**Kick-off: 15-inch FPV quadcopter for a hire fleet**

A firm that rents camera-piloted aircraft to survey and film crews needs a new quadcopter. We supply it with motors, electronics and antennas; the firm adds propellers and batteries. Hirers fly it daily, land it hard and return it dusty. We expect to build 300 a year. It is a premium product: durability and easy repair come before price.

**What it must do**
- Lift 5 kg, strapped under the belly with the crew's own two 20 mm straps, and hover for 20 minutes.
- Weigh no more than 3 kg without battery and propellers.
- Fit a case bay of 700 x 700 x 250 mm with propellers off and antennas on.
- Survive a fully loaded landing at 3 g on two feet.
- Let the firm change the parts that touch the ground with hand keys, and open the motors for cleaning on the aircraft.
- Work in dry weather from -20 to 40 °C.

**What it must fit**
- Propellers: 381 mm, three blades, 60 g, 6 mm bore, hub 10 to 15 mm thick, held by an M6 nut. Each gives 79 N at full thrust.
- Battery: 8S, 32 Ah, 33.6 V when full, 215 x 90 x 90 mm, 4 kg, with an XT90 plug (90 A lasting, 220 A burst).
- Circuit boards with M3 holes on a 30.5 mm square.
- A 19 mm camera with M2 side threads, adjustable from level to 25° up.
- A video antenna that stands 168 mm above its SMA jack, and a 132 mm wide T dipole for the control link.

**Our shop**
We are a small maker that cuts sheet and turns metal. We have no carbon laminate and no machine for balancing rotors.

## Design

**1. What the loads come to**

I plan for an aircraft of about 2.7 kg. With 0.24 kg of propellers, 4 kg of battery and 5 kg of payload it weighs 11.9 kg, or 117 N. Three cases size the structure:
- Hover: 29 N per rotor.
- Full thrust on one arm: 79 N.
- Hard landing: 117 N x 3 / 2 = 176 N per foot.

**2. Rotor spacing is set by the battery**

The arms form a true X with motors at radius 325, so neighbouring axes are 460 apart and the 381 propellers pass with 79 between tips. The battery stands in the propellers' plane, and its corner clears a disc by 31. At radius 300 that gap would be under 7.

Folding arms would pack smaller, but each needs a hinge that works loose in hire use. The fixed frame already fits the case, so the arms stay fixed.

**3. Arms that also carry the leads**

Each arm is a 23 mm square tube with 2 mm walls. A flat arm of the same section, say 28 x 6, would have about 1/25 of the bending stiffness and nowhere to hide three motor leads.

Without carbon, I choose phenolic laminate. An aluminium tube with 1 mm walls weighs the same, about 70 g, and is nearly six times as stiff. I give that up because a dent in a thin wall stays, and a chafed lead in a metal arm puts battery voltage on the frame.

The weakest section is at the outer root bolt, radius 111:
- Full thrust: 79 N x 214 mm = 17 N m, about 18 MPa.
- Hard landing: 176 N x 246 mm = 43 N m, about 45 MPa, against roughly 100 MPa for the laminate. At the edge of the 3.2 mm bolt hole this can peak at about 2.5 times as much, 113 MPa. The tube therefore needs thicker walls at the root before release, unless loaded samples show that the laminate evens out the peak.

With a modulus of 7 GPa the tube bends about 3 mm at full thrust. That flexibility is the price of the material.

**4. A root clamped both ways**

The tubes lie between a 4 mm lower plate and a 3 mm top plate. Two upright M3 bolts, 37 apart, and two cross bolts through 3 mm cheeks hold each one. Taken about the inner upright bolt, the hard landing puts 176 N x 283 mm / 37 mm = 1.3 kN into the outer one. Moulded inserts keep the bolts from crushing the tube, and cone washers spread the heads' load on the top plate. The cheeks' tabs enter both plates and stop the arm from swinging sideways.

**5. One arm end serves as motor mount, foot and guard**

Separate landing legs would add parts that hirers snap off. Instead, two 3 mm side plates run from the ground, past the tube, to a guard outboard of the motor. A 4 mm motor plate on the tube and a 3 mm tie plate under it are tabbed into both.

The feet reach 70 below the tube, which leaves 54 free under the belly pads; feet of half that length would leave only 19. Long feet bend more when the aircraft lands sideways. If half the landing load pushes from the side, each plate takes 44 N x 67 mm = 2.9 N m below the tie plate, where it is 29 wide. That is about 68 MPa; plates of 2 mm would reach about 150, more than the laminate bears.

Upright screws 37 inboard and 20 outboard of the motor clamp the stack, so thrust acts between two clamps. A TPU cap closes the end and covers the leads where they turn down into the tube. It stops 0.6 above the ground, so the plates' feet land first.

**6. A motor that opens from below**

The propeller sits directly on the motor shaft. At 480 rpm per volt a full battery gives 16,100 rpm unloaded, and the motor makes 0.02 N m per ampere.

| | Needed | Available |
|---|---|---|
| Hover with payload | 1.65 x 29/79 = 0.61 N m | 0.8 N m lasting |
| Full thrust | 1.65 N m, assumed; to be tested | 1.65 N m at 83 A |

A complete bought motor would save turning work. I build ours round a bought wound stator so that one M3 screw under the shaft holds the whole bell. A 6.5 mm hole through tie plate, tube and insert reaches it, and the bell then lifts off on the aircraft.

- Two 696 bearings carry the shaft. A wave spring preloads them with 30 N, so the lower one takes 79 + 30 = 109 N at full thrust.
- The steel ring is pressed on an aluminium spigot about 0.05 to 0.11 tight. Cooling by 40 °C costs 50 x 11e-6 x 40 = 0.022, so it stays tight at -20 °C.
- The bearings sit tight in aluminium and must be ordered with MC5 clearance; normal ones would bind.

**7. Battery above, payload below**

Seven rubber pads put the battery 1 mm above the cone washers and 1.35 above the deck screws. Two 20 x 500 straps hold it.

The payload bears on two 10 mm pads under the belly. Its straps loop over a strip between two slots on each side of the lower plate, clear of the boards. The slots are 46 long, so both 20 mm straps fit side by side.

**8. Nose and tail within 250 mm**

An upright video antenna would reach 297 above the ground. Leaning back 45° it reaches 248 and ends 323 behind the centre. The dipole snaps into a fork under the tail. Two printed cheeks grip the camera, and pips stop its tilt at 0 and 30°.

**9. One plug for four motors**

Four motors at peak would draw 332 A, far beyond the XT90 plug. The flight controller therefore holds their sum to 90 A lasting and 220 A for two seconds. Since those 90 A stop carrying the loaded aircraft below 28 V, it also tells the pilot, in the camera picture, to land once the battery falls to 29 V under load; that costs flight time. Hover tests must show whether this one volt leaves time enough to land, and the setting goes up if it doesn't. The battery leads are 10 AWG and each phase lead 14 AWG. Each phase lead has its own corner of the tube.

**Making 300 a year**

- Plates: routed laminate, with no tooling to pay for. Slots have relieved corners so that square tabs seat.
- Tubes: sawn, drilled in a jig, with one side opening milled. All four are one piece; two are turned over.
- Inserts and caps: moulded, since 1,200 of each repay a tool. They have 0.6° draft, and the cap's mould needs a slide for its grooves.
- Camera cheeks and antenna holders: printed in PA12, at 300 of each.
- Standoffs, washers, motor bases, bells, rings and shafts: turned. Bases and bell tops are then milled; shafts are hardened and ground.
- Battery and payload pads: die-cut from rubber.
- Flight controller and 12 V regulator: circuit boards of our own layout.
- Bought: stators, magnets, bearings, speed controller, radios, camera, antennas, straps and fasteners.

**Assembly and service**

1. Build each motor and screw it to its plate.
2. Feed the leads through the bare tube, push in the inserts, then add tie plate, side plates, cap and cheeks.
3. Join the belly and lower plates and fit the speed controller.
4. Stand the arms in place, solder the leads and fit the other boards.
5. Close with the top plate and root bolts, then add camera, decks, video antenna, pads and straps.

A side plate comes off after two screws and one cross bolt, whose nut needs a 5.5 mm spanner, and the cap then slides out.

**Check against the brief**

| Target | Verdict |
|---|---|
| 5 kg payload | To be tested. Scaled from peak power, burst current allows about 2.1 times the weight in thrust, but lasting current only about 1.1 times on a full battery, and less than the weight below 2.5 kW / 90 A = 28 V |
| 20 minutes' hover | To be tested, and missed by the worse of two sums. At the 65 A I expect in hover, 32 Ah lasts about 30 minutes to empty and 24 with a fifth kept. Scaled from peak power it is worse: 2.79 kW x (29/79)^1.5 x 4 = 2.5 kW, and 947 Wh lasts 23 minutes to empty, 18 with a fifth kept. If the hover test shows more than 947 Wh x 0.8 x 3 = 2.27 kW, or the call to land comes within 20 minutes, a stator better matched to the propeller must bring the power down before release; if trials find none, the firm must choose between payload and time |
| 3 kg | Likely but not shown: about 2.7 kg is an estimate. All parts and leads must be added up, and the first aircraft weighed |
| 700 x 700 x 250 | Met in plan: 562 wide, 604 long. The height is 248 as drawn, but one degree less lean of the antenna's holder adds 2.3, more than the 2 to spare, so the holder must be redrawn to lean further |
| 3 g landing | To be tested, and only with payloads under about 44 mm thick, straps included, since 54 mm is free and the arms bend about 10; the tube reaches 45 MPa and perhaps 113 at its bolt hole, the motor plate 47 and a side plate pushed sideways 68, the joints are unproven |
| Hand-key repair, motor cleaning | Met for side plates, cap and bell, with a small spanner for one nut |
| -20 to 40 °C, dry | Ring fit holds; the rest to be tested |
| Camera tilt | Met, 0 to 30° |
| Propeller, battery, board, camera and antenna fits | Met: a 15 mm hub and the 7 mm nut end 2.5 below the shaft's tip, the battery clears the propellers by 31, and the 30.5 board holes, 19 camera gap, SMA hole and dipole fork match |
| Premium price | Not costed |

The model has the present stator, not one better matched to the propeller.

Weak spots I accept, except the first and the last:
- Only 54 mm is free under the belly pads, so a payload over about 44 mm thick needs a stand for take-off and landing. The case has room for feet only 250 - 248 = 2 longer. Before release the feet need a sideways landing test, and the firm must name its thickest payload.
- Changing a whole arm means unsoldering three leads.
- The motors are open to dust and water.
- The 9 mm washer under the shaft can't leave through the 6.5 mm hole. It stays loose above the tube while the bell is off and must be centred again with the screw.
- The bells need two-plane balancing to G6.3, which must be done outside.
- Arm flexibility may limit how sharply the flight controller can be tuned. Trial flights must settle this; if control is poor, the tubes need thicker walls.

design.py (build123d, millimetres) builds the pieces and their assembly, and ends with product, the parts list, where each made piece names the folder of its shop programs. Its other words: bodies: what moves as one, the first standing still; joins: how the copies of a body hold; joints: a tree, each at 0 in the pose drawn; holds_by: the pair that keeps a setting, or hand, or load; flexible: thin and springy; stops: copies that meet at the end of a range; cables: drawn only; order: each copy with the way it comes from, and how far; show: about six seconds of the product at work; in_place: wound, tied or threaded where it sits; carries: the load of its use; yearly: how many are made in a year; spec: the ratings, loads, sizes and flows of such a product; drives: what moves each axis; tools: tool points with their payload; balances: it walks, flies, swims or balances; tolerances: datums, sizes and fits that matter, by piece. Part 1 of 3:

FILE: design.py
"""15-inch FPV quadcopter with square tube arms, without propellers and battery. The nose points to +y."""
from math import cos, hypot, radians, sin, sqrt, tan

from build123d import *


LAMINATE = "phenolic laminate"
NYLON = "PA12"
DRAFT = 0.6  # on the moulded caps and inserts

# Fasteners and joints
M2_HOLE, M3_HOLE, M4_HOLE = 2.2, 3.2, 4.3
PRINTED_PLAY = 0.5
PRINTED_M2_HOLE, PRINTED_M3_HOLE = 2 + PRINTED_PLAY, 3 + PRINTED_PLAY
PRESS_NUT_HOLE, PRESS_NUT_D, PRESS_NUT_H, PRESS_NUT_SHANK_L = 4.2, 5.6, 1.5, 1.5  # M3 broaching nut for laminate, type KF2
KNURL_BITE = 0.08  # its knurl, 4.7 over the teeth, cuts its own splines in the hole; drawn as a tight round shank
M3_SINK_D, M4_SINK_D = 6.8, 9  # ISO 10642
TAB_PLAY, TAB_CORNER = 0.2, 0.8  # along a tab, where both sides are routed; its corners lead it in
MORTISE_IN, MORTISE_OUT = 0.1, 0.3  # across a tab, toward the tube and away from it: takes a tube of +-0.2 between sheets of +-0.15
MORTISE_SHIFT = (MORTISE_OUT - MORTISE_IN) / 2
RELIEF_R, RELIEF_IN = 1.0, 0.6  # corner reliefs of tabs and slots

# Arms; a radius is measured along the arm from the middle of the aircraft
ARM_ANGLES = (45, 135, 225, 315)  # front right, front left, rear left, rear right
INBOARD = (1, -1, 1, -1)  # the side of each arm that faces the centre line
ROOT_HEADS = (1, 1, -1, -1)  # the side on which the root cross bolts have their heads
MOTOR_R = 325
TUBE, TUBE_CORNER = 23, 1.5
TUBE_WALL = 2
TUBE_ROOT, TUBE_TIP = 60, 351
TUBE_Z = 70  # leaves 54 free under the belly pads; the case allows little more
TUBE_MID, TUBE_TOP = TUBE_Z + TUBE / 2, TUBE_Z + TUBE
ROOT_BOLTS, ROOT_CROSS_BOLTS = (74, 111), (66, 105.5)
INNER_BOLT, TIP_CROSS_BOLT = MOTOR_R - 37, MOTOR_R + 8
OUTER_BOLT = MOTOR_R + 20  # under the bell, so that the motor stands between two clamps
ACCESS_D = 6.5  # through tie plate, tube and insert to the screw that holds the bell
WINDOW_AT, WINDOW_L, WINDOW_H, WINDOW_CORNER = 192, 9, 13, 1.7
INSERT_W, INSERT_WALL, INSERT_HOLE = TUBE - 2 * TUBE_WALL - 0.05, 1.6, 3.4  # a push fit both ways in the mandrel-made bore
INSERT_NOSE, INSERT_STOP_W, PILLAR_D, PILLAR_LEAD_IN = 6, TUBE - 1, 6.9, 0.4
LEAD_LANE = 6.5  # each phase lead has a corner of the tube to itself, this far from both middle planes
LEAD_RUN, LEAD_BEND = 5, 11  # the leads' height over the motor plate where they pass under the bell, and their tightest bend
INSERT_PARTING = -INSERT_HOLE / 2 - INSERT_WALL
CHEEK_FROM, CHEEK_TO, CHEEK_T = 61.5, 119.5, 3
CHEEK_TABS, CHEEK_TAB_L, CHEEK_TAB_H = (74.5, 108.5), 11, 3

# Motor mount, along the arm from the motor's axis; corners are (along, height, radius)
SIDE_T, MOTOR_PLATE_T, TIE_T = 3, 4, 3
MOTOR_Z = TUBE_TOP + MOTOR_PLATE_T
GUARD_TOP, GUARD_BROW, GUARD_NOSE, GUARD_TOE = (29.5, 113), (50, 113), (58.5, 97), (38, 0)
SIDE_OUTLINE = [(26.5, 0, 4), (*GUARD_TOE, 4.5), (*GUARD_NOSE, 6), (*GUARD_BROW, 3), (*GUARD_TOP, 4), (27, TUBE_TOP, 1),
                (-27.5, TUBE_TOP, 2), (-29.5, 100, 2), (-48, 100, 4.5), (-48, 92, 4), (-6.5, 64.5, 3), (23, 64.5, 14)]
CAP_SCREWS = ((52.5, 96), (32.3, 5))
MOTOR_TABS, MOTOR_TAB_L = (-35.5, 33.5), 7
TIE_TAB, TIE_TAB_L = 6, 15
MOUNT_FROM, MOTOR_PLATE_TO, TIE_TO = -41.5, 37, TUBE_TIP - MOTOR_R
SEAT_HALF_L, SEAT_HALF_W = 13, 16.5
SEAT_HOLE_D, LEAD_NOTCH_FROM, LEAD_NOTCH_W = 10, 28, 15
CAP_W, CAP_WALL, CAP_BOSS_R, CAP_BLEND, CAP_FROM, CAP_LIFT = TUBE - 0.2, 3, 4.1, 0.9, 32, 0.6
GROOVE_W, GROOVE_DEPTH = 3, 1
GROOVES = ((0, 4, 62), (-6.7, 45, 92), (6.7, 45, 92))  # across, then from and to down the cap's face

# Centre plates; half outlines are (x, y, radius) on the right side
TOP_T, LOWER_T, DECK_T = 3, 4, 2
LOWER_Z, DECK_Z = TUBE_Z - LOWER_T, TUBE_TOP + TOP_T
BELLY_Z = LOWER_Z - DECK_T
LOBED_QUARTER = [(82, 46.5, 2), (96.5, 61, 3), (96.5, 84, 3), (84, 96.5, 3), (61, 96.5, 3), (28, 63.5, 2)]
OUTER_SLOT_X, OUTER_SLOT_L, SLOT_W = 60, 46, 4.5
PAYLOAD_SLOT_X = 44
STRAP_SLOT_X, STRAP_SLOT_L = 36, 30
VENT_Y, VENT_W, VENT_L = 33, 30, 12
MID_POSTS = [(sx * 19.5, sy * 58) for sy in (1, -1) for sx in (1, -1)]
NOSE_POST_X, NOSE_POST_Y, TAIL_POST_X, TAIL_POST_Y = 18, 137.5, 13.5, -171
NOSE_POSTS = [(s * NOSE_POST_X, NOSE_POST_Y) for s in (1, -1)]
TAIL_POSTS = [(s * TAIL_POST_X, TAIL_POST_Y) for s in (1, -1)]
DECK_EDGE, DECK_ROOT_W, DECK_W, TAIL_W, WING_W = 53, 26.5, 22.5, 21.5, 34.5
NOSE_HALF = [(DECK_ROOT_W, 72, 3), (DECK_W, 78, 3), (DECK_W, 142, 4), (13.5, 142, 4), (13.5, 134, 2), (11.5, 131, 2), (11.5, 112, 4)]
TAIL_END, COAX_SLOT_TO = -179, -143  # the slot is open at the tail, and the coaxial leads slide in with their plugs on
TAIL_HALF = [(SLOT_W / 2, COAX_SLOT_TO, 1.7), (SLOT_W / 2, TAIL_END, 1), (12, TAIL_END, 3), (TAIL_W, -174, 3), (TAIL_W, -106, 6), (WING_W, -100, 3), (WING_W, -68, 3), (DECK_ROOT_W, -62, 2)]
WING_SLOT_X, WING_SLOT_Y, WING_SLOT_L = 30, -84, 24
NOSE_BAY_Y, TAIL_BAY_Y = 89.5, -121
BAY_SQUARES = (20, 25.5, 30.5, 36)  # the usual M2 patterns of FPV boards
BAY_SLOT_W, BAY_SLOT_L = 3.5, 18
TAIL_SLOT_Y = -93
TIE_SLOT_X, TIE_Y, TIE_SLOT_L, TIE_SLOT_W = -13, -127, 5, 2.6
STACK = 30.5  # the standard M3 pattern of FPV board stacks
STACK_HOLES = [(sx * STACK / 2, sy * STACK / 2) for sy in (1, -1) for sx in (1, -1)]

# Turned frame parts
POST_D, POST_COLLAR_D, POST_COLLAR_L, POST_RAMP, POST_THREAD_L, M3_CORE = 5, 5.7, 5, 1, 9, 2.5
LONG_POST_L = DECK_Z - LOWER_Z
CONE_D, CONE_TOP_D, CONE_H, CONE_RIM, CONE_FLOOR, CONE_BORE = 10, 7, 4, 0.6, 1, 5.8

# Motor 4720, heights from its mounting face
BOLT_CIRCLE = 30  # four M4
MOTOR_HOLES = [(BOLT_CIRCLE / 2 * cos(radians(a)), BOLT_CIRCLE / 2 * sin(radians(a))) for a in ARM_ANGLES]
BASE_T, BASE_DISC_D, BASE_LOBE_R, BASE_BLEND, BASE_NOSE_R = 6, 27, 3.8, 3, 2.5
HORN_Y, HORN_W, HORN_H, HORN_FOOT_R, HORN_TIP_R, HORN_INSIDE_R, HORN_LEAN = 9, 5, 10, 20, 24.5, 19.9, 30  # ring and magnets pass the horns with the wave spring pressed solid
COLUMN_D, SHOULDER_D, COLUMN_TOP = 19, 21, 34
COLUMN_FLAT = 9  # from the axis; sets the stator with its leads between the horns
BEARING_BORE, BEARING_D, BEARING_W, BEARING_SPLIT, BEARING_EDGE = 6, 15, 5, 8.9, 0.2  # 696 ZZ with radial clearance MC5 (13 to 20 um), for the tight seat
BALL_CIRCLE, BALL_D, BALL_PLAY = 10.5, 2.4, 0.02  # the row of balls is drawn as one ring, with the outer ring and the shields
BEARING_SEAT = BEARING_D - 0.015  # N7, tight to 100 C; the rings go in with retaining compound for 175 C
LOWER_BEARING_Z, UPPER_BEARING_Z, COLUMN_BORE, LEAD_IN = 2.5, COLUMN_TOP - BEARING_W, 13, 0.3
STATOR_D, STATOR_H, STATOR_Z, TEETH = 47, 20, 12, 12
YOKE_D, TOOTH_W, SHOE_T, SHOE_ANGLE = 25, 4.6, 1.5, 24
COIL_FROM, COIL_TO, COIL_TURNS, COIL_END = 13.2, 21.2, 4, 3.5
BELL_D, RING_Z, RING_H = 54, 11, 24.5
RING_BORE = 50  # leaves a wall that carries the magnets' flux below the steel's knee
MAGNETS, MAGNET_T, MAGNET_ANGLE, BOND = 14, 1.2, 17, 0.03
COMB_H, COMB_SLOT_W = 2.5, 7.4  # teeth under the spigot space the magnets, with 0.09 of play
SPIGOT_H, RIM_H, TOP_H, PRESS = 3.5, 5.5, 13, 0.08
BELL_TOP_Z = RING_Z + RING_H - SPIGOT_H
HUB_R, CROWN_R, CROWN_H, RIM_R, FACET_R = 9, 21.5, 10.5, 24.6, 26.4
SKIRT_R, SKIRT_H, CEILING_R, CEILING_H = 23.9, 5, 19, 7
SPOKES, SPOKE_ROOT_R, SPOKE_NECK, SPOKE_END, WINDOW_R = 5, 10.4, (17.5, 3.2), (30, 2.7), 1.7
ROOT_FILLET, FORK_FILLET = 2, 1.25
FORK = [(HUB_R, -3.2, FORK_FILLET), (19, 0, FORK_FILLET), (HUB_R, 3.2, FORK_FILLET)]
SPOKE_BEVEL, FORK_BEVEL, CORNER_DIP, DIMPLE_AT, DIMPLE_D, DIAMOND_FROM, DIAMOND_TO = 0.6, 0.5, 0.1, 9.2, 3.6, 18, 25.5  # all cut with a 90 degree point
PROP_SCREW_CIRCLE = 12  # four M3 for a bolted propeller
SHAFT_D, SHAFT_Z, SHAFT_TOP, THREAD_FROM = 6, LOWER_BEARING_Z, 69.5, 52  # M6 propeller shaft
COLLAR_D, SHAFT_PRESS, SHAFT_THREAD_L, SHAFT_DRILL_L = 8, 0.03, 8, 11
JOURNAL_D = BEARING_BORE - 0.01  # g6, so that the bell draws off
WASHER_D, WASHER_T = 9, 0.8  # ISO 7093 M3; seats on the shaft's end and hands the thrust to the lower bearing
PRELOAD_BORE, PRELOAD_GAP, PRELOAD_FREE = 6.4, 2.4, 4  # a wave spring under the collar preloads both bearings: 30 N, and 21 to 32 N over the stack's tolerances
SHAFT_COLLAR, SHAFT_HUB, SHAFT_CROWN, SHAFT_THREAD, SHAFT_L = (z - SHAFT_Z for z in (COLUMN_TOP + PRELOAD_GAP, BELL_TOP_Z + CEILING_H, BELL_TOP_Z + TOP_H, THREAD_FROM, SHAFT_TOP))
SHAFT_END, CENTRE_HOLE_D, PROP_NUT_Z = 0.7, 2, 62.5
ROTOR_ANGLES = (0, 62, 21, 28)

# Camera, 19 mm micro size with M2 side threads
CAMERA_Y, CAMERA_Z, CAMERA_TILT = 124, LOWER_Z + LONG_POST_L / 2, 10
CAMERA_W, CAMERA_BACK, CAMERA_FRONT, LENS_D, LENS_TO, LENS_CAP_D, LENS_CAP_L = 19, 8, 7, 15, 20, 17.5, 7
SLEEVE_D, CHEEK_PAD_T, CHEEK_PAD_BACK = 8.6, 3, 6.5
CAMERA_MOST_TILT, STOP_D, STOP_L, STOP_BACK = 30, 4, 2.5, 4.4
SPRING_WASHER_D, SPRING_WASHER_T = 5, 0.5  # DIN 137 M2, drawn pressed flat; keeps the friction as the cheeks creep

# Video antenna on its holder
MAST_LEAN, MAST_L, MAST_W, MAST_FLARE_W, MAST_FLARE_L = 45, 31, 13, 25, 15
MAST_FOOT_Y = -2
HOLDER_T, HOLDER_EAR_D, MAST_WALL = 5, 8, 2.5
SMA_D, SMA_HOLE, SMA_HEX, SMA_PITCH = 6.35, 6.8, 8, 0.706  # SMA, 1/4-36
COUPLING_FROM, COUPLING_TO, BOOT_TO, STEM_D = 5, 14.5, 32, 3.5
HEAD_NECK, HEAD_FROM, HEAD_TO, HEAD_D, HEAD_TOP_D, HEAD_RIBS = 145, 151, 167, 31, 26.5, 10

# Receiver dipole on its holder
DIPOLE_Y, DIPOLE_Z, DIPOLE_SPAN, DIPOLE_D, DIPOLE_TIP_D, DIPOLE_TIP_L = -201, 60.5, 132, 1.5, 2.4, 16
TEE_W, TEE_D, TEE_STEM_L, TEE_STEM_D = 22, 5, 19, 3.5
FORK_T, FORK_W, FORK_X, FORK_L, FORK_BAR_FROM, FORK_BAR_TO, FORK_BORE_DEPTH = 7, 5.5, 14.5, 36, 9, 16, 3
FORK_BAR_T, SPINE_W, SPINE_TO = 3, 7, 26.5
JAW_GAP, JAW_MOUTH, JAW_LAND, JAW_SLIT = 0.9, 2, 1.5, 9

# Battery deck
PAD_T, PAD_W, PAD_CORNER, SHORT_PAD_L, LONG_PAD_L = 5, 20, 2, 41, 51
TAIL_PAD_T, TAIL_PAD_Y = PAD_T - DECK_T, -71.5  # all seven tops lie in one plane, above every screw head and washer
SHORT_PADS = [(sx * 26, sy * 42, DECK_Z) for sy in (1, -1) for sx in (1, -1)]
LONG_PADS = [(0, s * 14.5, DECK_Z) for s in (1, -1)]
BELLY_PAD_T, BELLY_PAD_Y = 10, 37  # the payload's seat, 3 below the root bolts' tips
STRAP_W, STRAP_T, STRAP_L = 20, 2, 500  # closes round a pack of 90 x 90 or 130 x 73 with 90 or more folded back; without a pack it is stowed in two turns
FRONT_LOOP = [(STRAP_SLOT_X - SLOT_W / 2 + STRAP_T, DECK_Z), (37.5, 107), (32.5, 120), (22, 127), (11, 128.5), (-1, 125), (-15, 117), (-29, 108)]
FRONT_FOLD = [(-25, 110.7), (-31, 107.4), (-39, 103), (-46, 102.5), (-48, 107), (-45.5, 113)]
FRONT_TAIL = [(-46.3, 111.5), (-41, 119), (-31, 126.5), (-15, 130), (0, 130.5), (14, 130.5)]
REAR_LOOP = [(-WING_SLOT_X, 98), (-33.5, 105), (-41, 114), (-45, 126), (-39, 139), (-25, 145), (-10, 143), (0, 137.5)]
REAR_RISE = [(WING_SLOT_X, 98), (27.5, 104), (16, 121), (4, 134), (-4, 140)]
REAR_TAIL = [(WING_W + 1.2, 98), (39.5, 108), (37, 120), (25, 131.5), (8, 138), (-6, 145)]
FRONT_LEAN, REAR_LEAN = -10, 12
FRONT_BUCKLE, REAR_BUCKLE = (-36, 105, 65, FRONT_LEAN), (-41.5, 112.5, -30, REAR_LEAN)  # x, z, the turn of its opening, the lean of its strap
BUCKLE_L, BUCKLE_W, BUCKLE_WIRE = 23.5, 11, 1.6

# Electronics
ESC_Z, ESC_W, ESC_L, ESC_T, ESC_BASE_T, ESC_SINK_W, ESC_SINK_L, ESC_SINK_T = TUBE_Z + PRESS_NUT_H, 60, 58, 2, 2.6, 44, 42, 4
ESC_FACE = ESC_Z + ESC_BASE_T + ESC_T
PHASE_PAD_X, PHASE_PADS, BATTERY_PAD_X, BATTERY_PAD_Y, SOLDER_T = 27, (25, 18, 11), 7, -25, 0.4
GROMMET_Z, GROMMET_D, GROMMET_FOOT, GROMMET_LIP, GROMMET_SQUEEZE = ESC_FACE + ESC_SINK_T, 6, 2.4, 1.2, 0.55
BOARD_T, FC_W, FC_HOLE, FC_CORNER = 1.6, 52, 4, 3
FC_Z = GROMMET_Z + GROMMET_FOOT
FC_ESC_X, FC_CAMERA_X, FC_VIDEO_X, FC_RECEIVER_X = -5, 5.5, -5, 5
REGULATOR_X, REGULATOR_W, REGULATOR_L = -72, 17, 38
INSULATOR_T, INSULATOR_MARGIN = 2, 1
SOCKET_Y, SOCKET_H, SOCKET_PITCH = -14.75, 6.6, 2  # upright JST PH on the regulator
REGULATOR_PINS = {name: (1.5 - k) * SOCKET_PITCH for k, name in enumerate(("in+", "in-", "out-", "out+"))}
TAPE_W, TAPE_T = 15, 1
CAN_X, CAN_Y, CAN_D, CAN_L = 27.2, -44, 10, 20
VTX_W, VTX_L, VTX_H, VTX_PLATE_T, VTX_FIN_H, VTX_SOCKET_Z = 31, 36, 7, 1.2, 4.5, 4.5
VTX_HOLES = [(sx * BAY_SQUARES[1] / 2, sy * BAY_SQUARES[1] / 2) for sy in (1, -1) for sx in (1, -1)]
ELBOW_L, ELBOW_D, ELBOW_SLEEVE_TO = 8, 5.5, 15
RECEIVER_X, RECEIVER_Y, RECEIVER_W, RECEIVER_L, RECEIVER_H = 11, -84, 18, 22, 4
PLUG_AT, PLUG_YAW, PLUG_DIP, PLUG_ROLL = (-40, -191, 88), 21, 18, 32
PLUG_W, PLUG_T, PLUG_L, PLUG_COVER_L, PLUG_PITCH, PLUG_PIN_D, PLUG_MOUTH = 21, 10, 34, 11, 11, 4.5, 11  # XT90
PHASE_D, BATTERY_LEAD_D = 3.4, 5.3  # 14 and 10 AWG silicone wire
RED_AT_TIE, BLACK_AT_TIE = (-24.5, 94.6), (-19, 93.2)

ON_END = (Align.CENTER, Align.CENTER, Align.MIN)


def rounded(corners):
    """A polygon of (x, y, corner radius)."""
    area = sum(a[0] * b[1] - b[0] * a[1] for a, b in zip(corners, [*corners[1:], corners[0]]))
    with BuildSketch(mode=Mode.PRIVATE) as sketch:
        Polygon(*[c[:2] for c in corners[::1 if area > 0 else -1]], align=None)
        for x, y, radius in corners:
            if radius:
                fillet(sketch.vertices().sort_by_distance((x, y, 0))[0], radius)
    return sketch.sketch


def both_sides(half):
    return [*half, *[(-x, y, r) for x, y, r in reversed(half)]]


def section(points):
    """Half a turned section, (radius, height), standing on the XZ plane."""
    with BuildSketch(Plane.XZ, mode=Mode.PRIVATE) as sketch:
        Polygon(*points, align=None)
    return sketch.sketch


def mortise(length, width):
    """A slot for a tab, relieved in its corners."""
    length, width = length + TAB_PLAY, width + MORTISE_IN + MORTISE_OUT
    with BuildSketch(mode=Mode.PRIVATE) as sketch:
        Rectangle(length, width)
        with GridLocations(length - 2 * RELIEF_IN, width - 2 * RELIEF_IN, 2, 2):
            Circle(RELIEF_R)
    return sketch.sketch


def tab_roots(tabs, length, edge):
    """Centres of the reliefs beside tabs that stand on both long edges of a plate."""
    return [(x + end * (length / 2 + RELIEF_IN), side * (edge + RELIEF_IN)) for x in tabs for end in (1, -1) for side in (1, -1)]


def lobed_plate(bolt_hole):
    """What the top and lower plates share."""
    slot = mortise(CHEEK_TAB_L, CHEEK_T)
    with BuildSketch(mode=Mode.PRIVATE) as sketch:
        add(rounded(both_sides([*[(x, -y, r) for x, y, r in reversed(LOBED_QUARTER)], *LOBED_QUARTER])))
        with PolarLocations(0, 4, ARM_ANGLES[0]):
            with Locations(*[(r, 0) for r in ROOT_BOLTS]):
                Circle(bolt_hole / 2, mode=Mode.SUBTRACT)
            with Locations(*[(r, side * ((TUBE + CHEEK_T) / 2 + MORTISE_SHIFT)) for r in CHEEK_TABS for side in (1, -1)]):
                add(slot, mode=Mode.SUBTRACT)
        with Locations(*MID_POSTS):
            Circle(M3_HOLE / 2, mode=Mode.SUBTRACT)
        with GridLocations(2 * OUTER_SLOT_X, 0, 2, 1):
            RectangleRounded(SLOT_W, OUTER_SLOT_L, 1.7, mode=Mode.SUBTRACT)
    return sketch.sketch


def bay_holes(y):
    return [(sx * side / 2, y + sy * side / 2) for side in BAY_SQUARES for sx in (1, -1) for sy in (1, -1)]


def nose_openings():
    with BuildSketch(mode=Mode.PRIVATE) as sketch:
        with Locations(*NOSE_POSTS, *MID_POSTS[:2]):
            Circle(M3_HOLE / 2)
        with Locations(*bay_holes(NOSE_BAY_Y)):
            Circle(M2_HOLE / 2)
        with Locations((0, NOSE_BAY_Y)):
            SlotOverall(BAY_SLOT_L, BAY_SLOT_W, rotation=90)
    return sketch.sketch


def tail_openings():
    with BuildSketch(mode=Mode.PRIVATE) as sketch:
        with Locations(*TAIL_POSTS, *MID_POSTS[2:]):
            Circle(M3_HOLE / 2)
        with Locations(*bay_holes(TAIL_BAY_Y)):
            Circle(M2_HOLE / 2)
        with Locations((0, TAIL_SLOT_Y)):
            SlotOverall(BAY_SLOT_L, SLOT_W, rotation=90)
        with Locations((WING_SLOT_X, WING_SLOT_Y), (-WING_SLOT_X, WING_SLOT_Y)):
            RectangleRounded(SLOT_W, WING_SLOT_L, 1.7)
    return sketch.sketch


# ---------------------------------------------------------------- centre frame

def make_top_plate():
    with BuildPart() as plate:
        extrude(lobed_plate(M3_HOLE), TOP_T)
        with BuildSketch():
            with GridLocations(2 * STRAP_SLOT_X, 0, 2, 1):
                RectangleRounded(SLOT_W, STRAP_SLOT_L, 1.7)
            with GridLocations(0, 2 * VENT_Y, 1, 2):
                RectangleRounded(VENT_W, VENT_L, 2)
        extrude(amount=TOP_T, mode=Mode.SUBTRACT)
    return plate.part


def make_lower_plate():
    """A payload strap comes up through an outer slot, goes down through the inner one and crosses under the belly, clear of all boards"""
    with BuildPart() as plate:
        extrude(lobed_plate(PRESS_NUT_HOLE), LOWER_T)
        with BuildSketch():
            with GridLocations(2 * PAYLOAD_SLOT_X, 0, 2, 1):
                RectangleRounded(SLOT_W, OUTER_SLOT_L, 1.7)
        extrude(amount=LOWER_T, mode=Mode.SUBTRACT)
        with Locations(*STACK_HOLES):
            Hole(PRESS_NUT_HOLE / 2)
    return plate.part


def make_nose_plate():
    with BuildPart() as plate:
        extrude(rounded(both_sides([(DECK_ROOT_W, DECK_EDGE, 4), *NOSE_HALF])), DECK_T)
        extrude(nose_openings(), DECK_T, mode=Mode.SUBTRACT)
    return plate.part


def make_tail_plate():
    with BuildPart() as plate:
        extrude(rounded(both_sides([*TAIL_HALF, (DECK_ROOT_W, -DECK_EDGE, 4)])), DECK_T)
        extrude(tail_openings(), DECK_T, mode=Mode.SUBTRACT)
        with BuildSketch():
            with Locations((TIE_SLOT_X, TIE_Y), (-TIE_SLOT_X, TIE_Y)):
                SlotOverall(TIE_SLOT_L, TIE_SLOT_W, rotation=90)  # for the battery lead's tie
        extrude(amount=DECK_T, mode=Mode.SUBTRACT)
    return plate.part


def make_belly_plate():
    with BuildPart() as plate:
        extrude(rounded(both_sides([*TAIL_HALF, *NOSE_HALF])), DECK_T)
        extrude(nose_openings(), DECK_T, mode=Mode.SUBTRACT)
        extrude(tail_openings(), DECK_T, mode=Mode.SUBTRACT)
        with Locations(*STACK_HOLES):
            Hole(M3_HOLE / 2)
    return plate.part


def standoff(length, collar_d):
    """A round pillar, tapped M3 at both ends."""
    with BuildPart() as post:
        Cylinder(POST_D / 2, length, align=ON_END)
        if collar_d > POST_D:
            for end, way in ((0, 1), (length, -1)):
                revolve(section([(0, end), (collar_d / 2, end), (collar_d / 2, end + way * POST_COLLAR_L),
                                 (POST_D / 2, end + way * (POST_COLLAR_L + POST_RAMP)), (0, end + way * (POST_COLLAR_L + POST_RAMP))]), Axis.Z)
        Hole(M3_CORE / 2)
        with Locations((0, 0, 0), (0, 0, length - POST_THREAD_L)):
            Cylinder(3 / 2, POST_THREAD_L, align=ON_END, mode=Mode.SUBTRACT)
    return post.part


def make_short_standoff():
    return standoff(TUBE, POST_D)


def make_long_standoff():
    return standoff(LONG_POST_L, POST_COLLAR_D)


def make_cone_washer():
    with BuildPart() as washer:
        revolve(section([(0, 0), (CONE_D / 2, 0), (CONE_D / 2, CONE_RIM), (CONE_TOP_D / 2, CONE_H), (0, CONE_H)]), Axis.Z)
        with Locations((0, 0, CONE_H)):
            CounterBoreHole(M3_HOLE / 2, CONE_BORE / 2, CONE_H - CONE_FLOOR)
    return washer.part


# ---------------------------------------------------------------- arms

def make_window_tube():
    """Along x from its root end. Alike above and below: two of the four are turned over, so that each window faces a side bay."""
    with BuildPart() as tube:
        with BuildSketch(Plane.YZ):
            RectangleRounded(TUBE, TUBE, TUBE_CORNER)
            Rectangle(TUBE - 2 * TUBE_WALL, TUBE - 2 * TUBE_WALL, mode=Mode.SUBTRACT)
        extrude(amount=TUBE_TIP - TUBE_ROOT)
        with Locations(*[(r - TUBE_ROOT, 0) for r in (*ROOT_BOLTS, INNER_BOLT, OUTER_BOLT)]):
            Cylinder(M3_HOLE / 2, TUBE, mode=Mode.SUBTRACT)
        with Locations((MOTOR_R - TUBE_ROOT, 0)):
            Cylinder(ACCESS_D / 2, TUBE, mode=Mode.SUBTRACT)
        with Locations(*[(r - TUBE_ROOT, 0) for r in (*ROOT_CROSS_BOLTS, TIP_CROSS_BOLT)]):
            Cylinder(M3_HOLE / 2, TUBE, rotation=(90, 0, 0), mode=Mode.SUBTRACT)
        with BuildSketch(Plane.XZ):
            with Locations((WINDOW_AT - TUBE_ROOT, 0)):
                RectangleRounded(WINDOW_L, WINDOW_H, WINDOW_CORNER)
        extrude(amount=TUBE, mode=Mode.SUBTRACT)
    return tube.part


def crush_insert(end, bolts, cross_bolts, access=()):
    """Keeps the bolts from crushing a tube's end: pillars round the upright bolts, channels round the cross bolts.
    Two ears stop it on the end with its holes in line. Its corners are open, so it slides in between the phase leads"""
    pillars, channels, ways = ([(abs(r - end), 0) for r in places] for places in (bolts, cross_bolts, access))
    first, last = min(pillars)[0], max(pillars)[0]
    floor, length, w = INSERT_PARTING + INSERT_WALL, last + INSERT_NOSE, INSERT_W / 2
    half = [(-INSERT_WALL, INSERT_STOP_W / 2, 0.4), (0, INSERT_STOP_W / 2, 0), (0, w, 0), (length - 4, w, 4), (length, w - 1.5, 1)]
    top, foot = (PILLAR_D / 2 - abs(z - INSERT_PARTING) * tan(radians(DRAFT)) for z in (w, -w))
    with BuildPart() as pillar:
        revolve(section([(0, -w), (foot - PILLAR_LEAD_IN, -w), (foot, PILLAR_LEAD_IN - w), (PILLAR_D / 2, INSERT_PARTING + INSERT_WALL / 2),
                         (top, w - PILLAR_LEAD_IN), (top - PILLAR_LEAD_IN, w), (0, w)]), Axis.Z)
    with BuildPart() as insert:
        extrude(Plane.XY.offset(INSERT_PARTING) * rounded([*half, *[(x, -y, r) for x, y, r in reversed(half)]]), INSERT_WALL)
        with BuildSketch(Plane.XY.offset(floor)):
            with Locations(*channels):
                with GridLocations(INSERT_HOLE + INSERT_WALL, 0, 2, 1):
                    Rectangle(INSERT_WALL, INSERT_W)
        extrude(amount=INSERT_HOLE + INSERT_WALL, taper=DRAFT)
        with Locations(*pillars):
            add(pillar.part)
        with BuildSketch(Plane(origin=(0, 0, INSERT_PARTING), x_dir=(1, 0, 0), z_dir=(0, 0, -1))):
            with Locations((first, 0)):
                Rectangle(last - first, INSERT_WALL, align=(Align.MIN, Align.CENTER))
        extrude(amount=w + INSERT_PARTING - 1, taper=DRAFT)
        fillet([e for e in insert.edges().filter_by_position(Axis.Z, INSERT_PARTING - 0.01, floor + 0.01) if e.bounding_box().size.Z < 0.01
                and 1 < e.center().X < length - 1 and abs(e.center().Y) < w - 1], INSERT_WALL / 4)
        with BuildSketch(Plane.XY.offset(INSERT_PARTING)) as holes:
            with Locations(*pillars):
                Circle(M3_HOLE / 2)
            for way_through in ways:
                with Locations(way_through):
                    Circle(ACCESS_D / 2)
        extrude(holes.sketch, TUBE, both=True, taper=-DRAFT, mode=Mode.SUBTRACT)
    return insert.part


def make_tube_insert():
    return crush_insert(TUBE_ROOT, ROOT_BOLTS, ROOT_CROSS_BOLTS)


def make_tip_insert():
    return crush_insert(TUBE_TIP, (OUTER_BOLT, INNER_BOLT), [TIP_CROSS_BOLT], [MOTOR_R])


def make_root_cheek():
    tabs = [r - CHEEK_FROM for r in CHEEK_TABS]
    with BuildPart() as cheek:
        with BuildSketch():
            Rectangle(CHEEK_TO - CHEEK_FROM, TUBE, align=(Align.MIN, Align.CENTER))
            with Locations(*[(x, 0) for x in tabs]):
                RectangleRounded(CHEEK_TAB_L, TUBE + 2 * CHEEK_TAB_H, TAB_CORNER)
            with Locations(*tab_roots(tabs, CHEEK_TAB_L, TUBE / 2)):
                Circle(RELIEF_R, mode=Mode.SUBTRACT)
        extrude(amount=CHEEK_T)
        with Locations(*[(r - CHEEK_FROM, 0) for r in ROOT_CROSS_BOLTS]):
            Hole(M3_HOLE / 2)
    return cheek.part


def make_side_plate():
    upper, lower = mortise(MOTOR_TAB_L, MOTOR_PLATE_T), mortise(TIE_TAB_L, TIE_T)
    with BuildPart() as plate:
        extrude(rounded(SIDE_OUTLINE), SIDE_T)
        with BuildSketch():
            with Locations(*[(x, TUBE_TOP + MOTOR_PLATE_T / 2 + MORTISE_SHIFT) for x in MOTOR_TABS]):
                add(upper)
            with Locations((TIE_TAB, TUBE_Z - TIE_T / 2 - MORTISE_SHIFT)):
                add(lower)
        extrude(amount=SIDE_T, mode=Mode.SUBTRACT)
        with Locations(*CAP_SCREWS, (TIP_CROSS_BOLT - MOTOR_R, TUBE_MID)):
            Hole(M3_HOLE / 2)
    return plate.part


def make_motor_plate():
    flare = SEAT_HALF_W - TUBE / 2
    seat = rounded(both_sides([(SEAT_HALF_L, -SEAT_HALF_W, 2), (SEAT_HALF_L + flare, -TUBE / 2, 0), (SEAT_HALF_L + flare, TUBE / 2, 0), (SEAT_HALF_L, SEAT_HALF_W, 2)]))
    with BuildPart() as plate:
        with BuildSketch():
            with Locations((MOUNT_FROM, 0)):
                Rectangle(MOTOR_PLATE_TO - MOUNT_FROM, TUBE, align=(Align.MIN, Align.CENTER))
            add(seat)
            with Locations(*[(x, 0) for x in MOTOR_TABS]):
                RectangleRounded(MOTOR_TAB_L, TUBE + 2 * SIDE_T, TAB_CORNER)
            with Locations(*[p for p in tab_roots(MOTOR_TABS, MOTOR_TAB_L, TUBE / 2) if p[0] < MOTOR_PLATE_TO]):
                Circle(RELIEF_R, mode=Mode.SUBTRACT)
            with Locations((LEAD_NOTCH_FROM, 0)):
                RectangleRounded(MOTOR_PLATE_TO, LEAD_NOTCH_W, 3, align=(Align.MIN, Align.CENTER), mode=Mode.SUBTRACT)
            Circle(SEAT_HOLE_D / 2, mode=Mode.SUBTRACT)
        extrude(amount=MOTOR_PLATE_T)
        with Locations((OUTER_BOLT - MOTOR_R, 0)):
            Hole(PRESS_NUT_HOLE / 2)
        with Locations((INNER_BOLT - MOTOR_R, 0, MOTOR_PLATE_T)):
            CounterSinkHole(M3_HOLE / 2, M3_SINK_D / 2, counter_sink_angle=90)
        with Locations(*[Location((x, y, 0), (180, 0, 0)) for x, y in MOTOR_HOLES]):
            CounterSinkHole(M4_HOLE / 2, M4_SINK_D / 2, counter_sink_angle=90)
    return plate.part


def make_tie_plate():
    with BuildPart() as plate:
        with BuildSketch():
            with Locations((MOUNT_FROM, 0)):
                RectangleRounded(TIE_TO - MOUNT_FROM, TUBE, 1, align=(Align.MIN, Align.CENTER))
            with Locations((TIE_TAB, 0)):
                RectangleRounded(TIE_TAB_L, TUBE + 2 * SIDE_T, TAB_CORNER)
            with Locations(*tab_roots([TIE_TAB], TIE_TAB_L, TUBE / 2)):
                Circle(RELIEF_R, mode=Mode.SUBTRACT)
        extrude(amount=TIE_T)
        for r, d in ((INNER_BOLT, PRESS_NUT_HOLE), (MOTOR_R, ACCESS_D), (OUTER_BOLT, M3_HOLE)):
            with Locations((r - MOTOR_R, 0)):
                Hole(d / 2)
    return plate.part


CAP_DOWN = (Vector(GUARD_TOE) - Vector(GUARD_NOSE)).normalized()
CAP_FACE = Plane(GUARD_NOSE, x_dir=CAP_DOWN, z_dir=(-CAP_DOWN.Y, CAP_DOWN.X, 0))


def make_end_cap():
    """Drawn like the side plates, whose edge it follows; its width lies along z."""
    toe = Vector(GUARD_TOE) + CAP_DOWN * (CAP_LIFT / CAP_DOWN.Y)
    outer = rounded([(0, CAP_LIFT, 0), (toe.X, toe.Y, 1), (*GUARD_NOSE, 6), (*GUARD_BROW, 3), (0, GUARD_TOP[1], 0)])
    with BuildPart() as cap:
        with BuildSketch():
            add(outer)
            offset(outer, -CAP_WALL, mode=Mode.SUBTRACT)
            with Locations((CAP_FROM, 0)):
                Rectangle(MOTOR_R, MOTOR_R, align=(Align.MAX, Align.CENTER), mode=Mode.SUBTRACT)
            with Locations(*CAP_SCREWS):
                Circle(CAP_BOSS_R)
            offset(amount=CAP_BLEND)
            offset(amount=-CAP_BLEND)  # blends the bosses into the wall
        extrude(amount=CAP_W / 2, taper=DRAFT)
        mirror(about=Plane.XY)
        with BuildSketch():
            with Locations(*CAP_SCREWS):
                Circle(POST_D / 2 + 0.05)
        extrude(amount=CAP_W, both=True, taper=-DRAFT, mode=Mode.SUBTRACT)
        with BuildSketch(CAP_FACE):
            for across, start, end in GROOVES:
                half = GROOVE_W / 2
                Polygon((start, across), (start + half, across - half), (end - half, across - half), (end, across),
                        (end - half, across + half), (start + half, across + half), align=None)
        extrude(amount=GROOVE_DEPTH, dir=(-1, 0, 0), mode=Mode.SUBTRACT)
    return cap.part


# ---------------------------------------------------------------- motors

def base_outline():
    """Four lobes round the screws, and two horns that guard the leads."""
    with BuildSketch(mode=Mode.PRIVATE) as sketch:
        Circle(BASE_DISC_D / 2)
        with Locations(*MOTOR_HOLES):
            Circle(BASE_LOBE_R)
        with Locations((0.5 - BASE_DISC_D / 2, 0)):
            Circle(BASE_NOSE_R)
        with Locations((0, HORN_Y), (0, -HORN_Y)):
            Rectangle(HORN_TIP_R, HORN_W, align=(Align.MIN, Align.CENTER))
        fillet([v for v in sketch.vertices() if hypot(v.X, v.Y) < HORN_FOOT_R and abs(v.Y) > 1], BASE_BLEND)
    return sketch.sketch


def make_motor_base():
    horn_top = HORN_INSIDE_R + (HORN_H - BASE_T) * tan(radians(HORN_LEAN))
    r, seat = COLUMN_D / 2, BEARING_SEAT / 2
    with BuildPart() as base:
        revolve(section([(0, 0), (HORN_FOOT_R, 0), (HORN_TIP_R, HORN_H), (horn_top, HORN_H), (HORN_INSIDE_R, BASE_T), (0, BASE_T)]), Axis.Z)
        extrude(base_outline(), HORN_H, mode=Mode.INTERSECT)
        revolve(section([(0, BASE_T), (SHOULDER_D / 2, BASE_T), (SHOULDER_D / 2, STATOR_Z), (r, STATOR_Z), (r, COLUMN_TOP - LEAD_IN),
                         (r - LEAD_IN, COLUMN_TOP), (0, COLUMN_TOP)]), Axis.Z)
        with Locations((COLUMN_FLAT, 0, STATOR_Z)):
            Box(COLUMN_D, COLUMN_D, COLUMN_TOP, align=(Align.MIN, Align.CENTER, Align.MIN), mode=Mode.SUBTRACT)
        lower = LOWER_BEARING_Z + BEARING_W
        revolve(section([(0, 0), (seat + LEAD_IN, 0), (seat, LEAD_IN), (seat, lower), (COLUMN_BORE / 2, lower), (COLUMN_BORE / 2, UPPER_BEARING_Z),
                         (seat, UPPER_BEARING_Z), (seat, COLUMN_TOP - LEAD_IN), (seat + LEAD_IN, COLUMN_TOP), (0, COLUMN_TOP)]), Axis.Z, mode=Mode.SUBTRACT)
        with Locations(*MOTOR_HOLES):
            Cylinder(4 / 2, BASE_T, align=ON_END, mode=Mode.SUBTRACT)
    return base.part


def spoke_gap():
    """The opening between the first two spokes, carried on past the rim."""
    pitch = 360 / SPOKES
    root = Vector(SPOKE_ROOT_R, 0).rotate(Axis.Z, pitch / 2)
    end, neck = (Vector(x, -y).rotate(Axis.Z, pitch) for x, y in (SPOKE_END, SPOKE_NECK))
    far = Vector(1.5 * SPOKE_END[0], 0).rotate(Axis.Z, pitch / 2)
    return rounded([(root.X, root.Y, ROOT_FILLET), (*SPOKE_NECK, 6), (*SPOKE_END, 0), (far.X, far.Y, 0), (end.X, end.Y, 0), (neck.X, neck.Y, 6)])


def bell_window():
    gap = spoke_gap()
    with BuildSketch(mode=Mode.PRIVATE) as sketch:
        add(gap)
        Circle(RIM_R, mode=Mode.INTERSECT)
        fillet([v for v in sketch.vertices() if hypot(v.X, v.Y) > RIM_R - 0.01], WINDOW_R)
    return sketch.sketch


DIMPLE = Vector(DIMPLE_AT, 0, TOP_H - DIMPLE_D / 2)


def crown(r):
    """The height of the spokes' gentle slope at a radius."""
    return TOP_H + (CROWN_H - TOP_H) * (r - HUB_R) / (CROWN_R - HUB_R)


def bevel_tip(before, corner, after, away, bevel):
    """Where a 90 degree point stands, away from both edges of an opening that meet at a corner, to bevel them. The opening lies to their left."""
    a, b = ((Vector(q) - Vector(p)).normalized().rotate(Axis.Z, 90) for p, q in ((before, corner), (corner, after)))
    at = Vector(corner) + (a + b) * (away / (1 + a.dot(b)))
    return at + Vector(0, 0, crown((at - (a + b) * (away / 2)).length) - away - bevel)


def spoke_bevels():
    """Where the point dips and runs for one spoke: round the gap beside it, round its fork, and through the diamond at its knee."""
    def mirrored(p):
        return Vector(p.X, -p.Y, p.Z).rotate(Axis.Z, 360 / SPOKES)

    flank = [Vector(SPOKE_ROOT_R, 0).rotate(Axis.Z, 180 / SPOKES), Vector(SPOKE_NECK), Vector(SPOKE_END)]
    root, neck, end = (bevel_tip(*edges, ROOT_FILLET, SPOKE_BEVEL) for edges in ((mirrored(flank[1]), *flank[:2]), flank, (*flank[1:], 2 * flank[2] - flank[1])))
    left, point, right = (bevel_tip(FORK[k - 1][:2], FORK[k][:2], FORK[(k + 1) % 3][:2], FORK_FILLET, FORK_BEVEL) for k in range(3))
    along = [(root, neck + (neck - root) / 25), (neck + (neck - end) / 40, (neck + end) / 2)]  # the two overlap at the neck, and run out past the knee
    diamond = Vector(DIAMOND_FROM, 0, crown(DIAMOND_FROM)), Vector(DIAMOND_TO, 0, RIM_H + FACET_R - DIAMOND_TO)
    return [p - Vector(0, 0, CORNER_DIP) for p in (root, left, point, right)], [*along, *[(mirrored(a), mirrored(b)) for a, b in along], (left, point), (right, point), diamond]


def spot(tip, height=3.5):
    """The hollow that a 90 degree point leaves where it dips."""
    return Solid.make_cone(0, height, height, Plane(tip, x_dir=(-1, 0.2, 0), z_dir=(0, 0, 1)))


def vee(a, b, height=4):
    """The groove that a 90 degree point leaves from a to b."""
    run = b - a
    level, slope = Vector(run.X, run.Y).normalized(), run.Z / hypot(run.X, run.Y)
    lips = [a + (level * slope + level.rotate(Axis.Z, turn) * sqrt(1 - slope ** 2) + Vector(0, 0, 1)) * height for turn in (90, -90)]
    return Solid.extrude(Face(Wire.make_polygon([a, *lips])), run)


def make_bell_top():
    spigot, gap, window, fork = (RING_BORE + PRESS) / 2, spoke_gap(), bell_window(), rounded(FORK)
    corners, runs = spoke_bevels()
    with BuildPart() as top:
        revolve(section([(0, CEILING_H), (CEILING_R, CEILING_H), (SKIRT_R, SKIRT_H), (SKIRT_R, -COMB_H), (spigot - LEAD_IN, -COMB_H), (spigot - LEAD_IN, 0), (spigot, LEAD_IN),
                         (spigot, SPIGOT_H), (BELL_D / 2, SPIGOT_H), (BELL_D / 2, RIM_H), (FACET_R, RIM_H), (CROWN_R, CROWN_H), (HUB_R, TOP_H), (0, TOP_H)]), Axis.Z)
        with BuildSketch():
            with PolarLocations(SKIRT_R, MAGNETS, MAGNET_ANGLE / 2):
                Rectangle(4, COMB_SLOT_W)
        extrude(amount=-COMB_H, mode=Mode.SUBTRACT)
        with PolarLocations(0, SPOKES):
            add(spot(DIMPLE), mode=Mode.SUBTRACT)
        with BuildSketch(Plane.XY.offset(RIM_H)):
            with PolarLocations(0, SPOKES):
                add(gap)
        extrude(amount=TOP_H, mode=Mode.SUBTRACT)
        with BuildSketch(Plane.XY.offset(SKIRT_H)):
            with PolarLocations(0, SPOKES):
                add(window)
                add(fork)
        extrude(amount=TOP_H, mode=Mode.SUBTRACT)
        with PolarLocations(0, SPOKES):
            for tip in corners:
                add(spot(tip), mode=Mode.SUBTRACT)
            for a, b in runs:
                add(vee(a, b), mode=Mode.SUBTRACT)
        with Locations((0, 0, TOP_H)):
            Hole(SHAFT_D / 2)
            with PolarLocations(PROP_SCREW_CIRCLE / 2, 4, 45):
                Hole(3 / 2)
        with Locations((0, 0, CEILING_H)):
            Cone(SHAFT_D / 2 + LEAD_IN, SHAFT_D / 2, LEAD_IN, align=ON_END, mode=Mode.SUBTRACT)
    return top.part


def make_rotor_ring():
    with BuildPart() as ring:
        Cylinder(BELL_D / 2, RING_H, align=ON_END)
        Hole(RING_BORE / 2)
        chamfer(ring.faces().sort_by(Axis.Z)[-1].inner_wires()[0].edges(), LEAD_IN)
        chamfer(ring.faces().sort_by(Axis.Z)[0].outer_wire().edges(), LEAD_IN)
    return ring.part


def make_shaft():
    """From its lower end: journal, collar, seat of the bell top, M6 thread."""
    r, journal, seat = SHAFT_D / 2, JOURNAL_D / 2, (SHAFT_D + SHAFT_PRESS) / 2
    with BuildPart() as shaft:
        revolve(section([(0, 0), (r - LEAD_IN, 0), (journal, LEAD_IN), (journal, SHAFT_COLLAR), (COLLAR_D / 2, SHAFT_COLLAR), (COLLAR_D / 2, SHAFT_HUB), (seat, SHAFT_HUB), (seat, SHAFT_CROWN),
                         (r, SHAFT_CROWN + 1), (r, SHAFT_L - SHAFT_END), (r - SHAFT_END, SHAFT_L), (0, SHAFT_L)]), Axis.Z)
        with Locations(Rot(180, 0, 0)):
            Hole(M3_CORE / 2, SHAFT_DRILL_L)
            Hole(3 / 2, SHAFT_THREAD_L)
        with Locations((0, 0, SHAFT_L)):
            Cone(0, CENTRE_HOLE_D / 2, CENTRE_HOLE_D / 2 / tan(radians(30)), align=(Align.CENTER, Align.CENTER, Align.MAX), mode=Mode.SUBTRACT)
    return shaft.part


def make_preload_ring():
    """A crest-to-crest wave spring, drawn as a tube of its working height"""
    with BuildPart() as ring:
        Cylinder(COLLAR_D / 2, PRELOAD_GAP, align=ON_END)
        Hole(PRELOAD_BORE / 2)
    return ring.part


def make_stator_stack():
    with BuildPart() as stack:
        with BuildSketch():
            Circle(STATOR_D / 2)
            Circle(STATOR_D / 2 - SHOE_T, mode=Mode.SUBTRACT)
            with PolarLocations(STATOR_D / 2, TEETH, 180 / TEETH):
                Rectangle(4 * SHOE_T, STATOR_D * sin(radians(180 / TEETH - SHOE_ANGLE / 2)), mode=Mode.SUBTRACT)
            with PolarLocations(0, TEETH):
                Rectangle(STATOR_D / 2 - SHOE_T / 2, TOOTH_W, align=(Align.MIN, Align.CENTER))
            Circle(YOKE_D / 2)
            Circle(COLUMN_D / 2 + BOND, mode=Mode.SUBTRACT)
            with Locations((COLUMN_FLAT + BOND, 0)):
                Rectangle(1, COLUMN_D / 2, align=(Align.MIN, Align.CENTER))
        extrude(amount=STATOR_H)
    return stack.part

def make_winding():
    """Twelve coils, and the ring of wire that links them under the stack."""
    with BuildPart() as coil:
        for k in range(2 * COIL_TURNS + 1):
            r = COIL_FROM + (COIL_TO - COIL_FROM) * k / (2 * COIL_TURNS)
            dip = 0 if k % 2 else 1
            with BuildSketch(Plane.YZ.offset(r)):
                with Locations((0, STATOR_H / 2)):
                    SlotOverall(STATOR_H + 2 * COIL_END - 1.4 * dip, 2 * r * tan(radians(180 / TEETH)) - 0.3 - 0.6 * dip, rotation=90)
        loft(ruled=True)
        Box(STATOR_D, TOOTH_W, STATOR_H, align=ON_END, mode=Mode.SUBTRACT)
    with BuildPart() as winding:
        with PolarLocations(0, TEETH):
            add(coil.part)
        revolve(section([(COIL_FROM + 0.4, -2), (COIL_FROM + 1.6, -2), (COIL_FROM + 1.6, -0.8), (COIL_FROM + 0.4, -0.8)]), Axis.Z)
    return winding.part


def make_magnet():
    outside = RING_BORE / 2 - BOND
    with BuildPart() as magnet:
        revolve(section([(outside - MAGNET_T, 0), (outside, 0), (outside, STATOR_H), (outside - MAGNET_T, STATOR_H)]), Axis.Z, MAGNET_ANGLE)
    return magnet.part


def make_bearing_inner_ring():
    with BuildPart() as part:
        Cylinder(BEARING_SPLIT / 2, BEARING_W, align=ON_END)
        Hole(BEARING_BORE / 2)
        chamfer(part.edges().filter_by(GeomType.CIRCLE).group_by(SortBy.RADIUS)[0], BEARING_EDGE)
        with Locations((0, 0, BEARING_W / 2)):
            Torus(BALL_CIRCLE / 2, BALL_D / 2 + BALL_PLAY, mode=Mode.SUBTRACT)
    return part.part


def make_bearing_outer_ring():
    inside, outside = BEARING_SPLIT / 2 + 0.05, BEARING_D / 2
    with BuildPart() as part:
        revolve(section([(inside, 0.3), (COLUMN_BORE / 2 - 0.3, 0.3), (COLUMN_BORE / 2 - 0.3, 0), (outside, 0), (outside, BEARING_W), (COLUMN_BORE / 2 - 0.3, BEARING_W),
                         (COLUMN_BORE / 2 - 0.3, BEARING_W - 0.3), (inside, BEARING_W - 0.3)]), Axis.Z)
        chamfer(part.edges().filter_by(GeomType.CIRCLE).group_by(SortBy.RADIUS)[-1], BEARING_EDGE)
        with Locations((0, 0, BEARING_W / 2)):
            Torus(BALL_CIRCLE / 2, BALL_D / 2)
    return part.part


# ---------------------------------------------------------------- nose

def make_right_cheek():
    """About its standoff's middle."""
    face, pivot = CAMERA_W / 2 - NOSE_POST_X, CAMERA_Y - NOSE_POST_Y
    back, r, reach = pivot - CHEEK_PAD_BACK, SLEEVE_D / 2, (CAMERA_W + STOP_D) / 2
    wall = rounded([(face, back, 0), (face + CHEEK_PAD_T, back, 1), (face + CHEEK_PAD_T, pivot + 4, 1), (0, 1 - r, 0), (0, 0, 0), (0.6 - r, 2, 0), (face, pivot + 7, 2)])
    with BuildPart() as cheek:
        with BuildSketch():
            add(wall)
            Circle(r)
            Circle((POST_COLLAR_D + PRINTED_PLAY) / 2, mode=Mode.SUBTRACT)
        extrude(amount=LONG_POST_L / 2, both=True)
        with BuildSketch(Plane.YZ.offset(face)):  # two pips end the tilt
            with Locations(Pos(pivot - STOP_BACK, reach), Pos(pivot, 0) * Rot(0, 0, CAMERA_MOST_TILT) * Pos(-STOP_BACK, -reach)):
                Circle(STOP_D / 2)
        extrude(amount=-STOP_L)
        with Locations((face, pivot, 0)):
            Cylinder(PRINTED_M2_HOLE / 2, 3 * CHEEK_PAD_T, rotation=(0, 90, 0), mode=Mode.SUBTRACT)
    return cheek.part


def make_left_cheek():
    right = make_right_cheek()
    with BuildPart() as cheek:
        add(right)
        mirror(about=Plane.YZ, mode=Mode.REPLACE)
    return cheek.part


def make_camera():
    """About its pivot, looking along +y."""
    with BuildPart() as camera:
        with BuildSketch(Plane.XZ.offset(CAMERA_BACK)):
            RectangleRounded(CAMERA_W, CAMERA_W, 1.5)
        extrude(amount=-(CAMERA_BACK + CAMERA_FRONT))
        for d, start, end in ((12, CAMERA_FRONT, CAMERA_FRONT + 5), (LENS_D, CAMERA_FRONT + 5, LENS_TO)):
            with BuildSketch(Plane.XZ.offset(-start)):
                Circle(d / 2)
            extrude(amount=start - end)
        with Locations((0, -CAMERA_BACK - 1, 5)):
            Box(7, 2, 3)  # socket
        with Locations(*[Plane((s * CAMERA_W / 2, 0, 0), z_dir=(s, 0, 0)) for s in (1, -1)]):
            Hole(2 / 2, 4)
    return camera.part


def make_lens_cap():
    with BuildPart() as cap:
        Cylinder(LENS_CAP_D / 2, LENS_CAP_L, align=ON_END)
        fillet(cap.faces().sort_by(Axis.Z)[-1].edges(), 0.8)
        Cylinder(0.97 * LENS_D / 2, LENS_CAP_L - 1, align=ON_END, mode=Mode.SUBTRACT)
    return cap.part


# ---------------------------------------------------------------- tail

MAST_AXIS = Vector(0, -sin(radians(MAST_LEAN)), cos(radians(MAST_LEAN)))
MAST_TOP = Plane(Vector(0, MAST_FOOT_Y, 0) + MAST_AXIS * MAST_L, x_dir=(1, 0, 0), z_dir=MAST_AXIS)


def octagon(width, depth):
    cut = depth / 4
    return rounded(both_sides([(width / 2 - cut, -depth / 2, 0), (width / 2, cut - depth / 2, 0), (width / 2, depth / 2 - cut, 0), (width / 2 - cut, depth / 2, 0)]))


def make_antenna_holder():
    """About the middle between the tail standoffs, on the tail plate."""
    slim, wide = octagon(MAST_W, MAST_W), octagon(MAST_FLARE_W, MAST_W)
    with BuildPart() as holder:
        extrude(MAST_TOP * slim, -MAST_FLARE_L)
        loft([MAST_TOP.offset(-MAST_FLARE_L) * slim, MAST_TOP.offset(-MAST_L - MAST_W / 2) * wide])
        split(bisect_by=Plane.XY, keep=Keep.TOP)
        with BuildSketch():
            SlotCenterToCenter(2 * TAIL_POST_X, HOLDER_EAR_D)
        extrude(amount=HOLDER_T)
        with Locations((TAIL_POST_X, 0, HOLDER_T), (-TAIL_POST_X, 0, HOLDER_T)):
            Cylinder(3.3, MAST_L, align=ON_END, mode=Mode.SUBTRACT)
            Hole(PRINTED_M3_HOLE / 2)
        with BuildSketch(MAST_TOP.offset(-MAST_WALL)):
            RegularPolygon((SMA_HEX + PRINTED_PLAY) / 2, 6, major_radius=False, rotation=30)  # keeps the jack from turning
        extrude(amount=-2 * MAST_L, mode=Mode.SUBTRACT)
        with BuildSketch(MAST_TOP):
            Circle(SMA_HOLE / 2)
        extrude(amount=-MAST_WALL, mode=Mode.SUBTRACT)
        with Locations((0, -3, 0)):
            Box(SLOT_W, MAST_W, 6.5, align=(Align.CENTER, Align.MIN, Align.MIN), mode=Mode.SUBTRACT)  # way out for the coaxial lead
    return holder.part


def make_sma_jack():
    with BuildPart() as jack:
        with BuildSketch(Plane.XY.offset(-MAST_WALL)):
            RegularPolygon(SMA_HEX / 2, 6, major_radius=False, rotation=30)
        extrude(amount=-2)
        revolve(section([(0, -12), (2, -12), (2, -MAST_WALL - 1), (SMA_D / 2, -MAST_WALL - 1), (SMA_D / 2, 9), (0, 9)]), Axis.Z)
    return jack.part


def make_sma_nut():
    with BuildPart() as nut:
        Cylinder(5, 0.6, align=ON_END)
        with BuildSketch():
            RegularPolygon(SMA_HEX / 2, 6, major_radius=False)
        extrude(amount=2.6)
        Hole(SMA_D / 2)
    return nut.part


def make_antenna_coupling():
    with BuildPart() as coupling:
        with BuildSketch(Plane.XY.offset(COUPLING_FROM + 2.5)):
            RegularPolygon(SMA_HEX / 2, 6, major_radius=False)
        extrude(amount=COUPLING_TO - COUPLING_FROM - 2.5)
        with Locations((0, 0, COUPLING_FROM)):
            Cylinder(SMA_HEX / 2 - 0.1, 2.5, align=ON_END)
            Cylinder(SMA_D / 2, 4, align=ON_END, mode=Mode.SUBTRACT)
    return coupling.part


def make_video_antenna():
    r, top = HEAD_D / 2, HEAD_TOP_D / 2
    rib = section([(r - 1, HEAD_FROM), (r + 0.9, HEAD_FROM), (top + 0.9, HEAD_TO), (top, HEAD_TO + 0.9), (top - 2.2, HEAD_TO + 0.9), (top - 2.2, HEAD_TO - 1)])
    with BuildPart() as antenna:
        revolve(section([(0, COUPLING_TO), (3.6, COUPLING_TO), (3.3, COUPLING_TO + 8), (2.7, COUPLING_TO + 11), (2.6, BOOT_TO), (STEM_D / 2, BOOT_TO),
                         (STEM_D / 2, HEAD_NECK), (4, HEAD_NECK), (r, HEAD_FROM), (top, HEAD_TO), (0, HEAD_TO)]), Axis.Z)
        for k in range(HEAD_RIBS):
            extrude(rib.rotate(Axis.Z, 360 * k / HEAD_RIBS), 1.7, both=True)
    return antenna.part


def make_dipole_holder():
    """About the middle between the tail standoffs, under the belly plate."""
    rod_y, rod_z = DIPOLE_Y - TAIL_POST_Y, DIPOLE_Z - BELLY_Z
    with BuildPart() as holder:
        with BuildSketch():
            with GridLocations(2 * TAIL_POST_X, 0, 2, 1):
                Circle(HOLDER_EAR_D / 2 + 0.5)
            with GridLocations(2 * FORK_X, 0, 2, 1):
                Rectangle(FORK_W, FORK_L, align=(Align.CENTER, Align.MAX))
            with Locations((0, -FORK_BAR_FROM)):
                Rectangle(SPINE_W, SPINE_TO - FORK_BAR_FROM, align=(Align.CENTER, Align.MAX))
        extrude(amount=-FORK_T)
        with Locations((0, -FORK_BAR_FROM)):
            Box(2 * FORK_X, FORK_BAR_TO - FORK_BAR_FROM, FORK_BAR_T, align=(Align.CENTER, Align.MAX, Align.MAX))
        chamfer(holder.edges().filter_by(Axis.X).group_by(Axis.Y)[0], 0.6)
        with Locations(*[Location((s * TAIL_POST_X, 0, -FORK_T), (180, 0, 0)) for s in (1, -1)]):
            CounterBoreHole(PRINTED_M3_HOLE / 2, 3.2, FORK_BORE_DEPTH)
        with BuildSketch(Plane.YZ.offset(SPINE_W), Plane.YZ.offset(-2 * FORK_X - SPINE_W)):  # the rods snap in from behind, between jaws that spring
            with Locations((rod_y, rod_z)):
                Circle(DIPOLE_D / 2 + 0.05)
            jaw = [(rod_y + JAW_SLIT, JAW_GAP / 2), (rod_y - JAW_LAND, JAW_GAP / 2), (-FORK_L, JAW_MOUTH / 2)]
            Polygon(*[(y, rod_z + z) for y, z in jaw], *[(y, rod_z - z) for y, z in reversed(jaw)], align=None)
        extrude(amount=2 * FORK_X, mode=Mode.SUBTRACT)
        with Locations((0, -FORK_BAR_FROM, rod_z)):
            Cylinder((TEE_STEM_D + PRINTED_PLAY) / 2, 2 * SPINE_TO, rotation=(90, 0, 0), mode=Mode.SUBTRACT)
    return holder.part
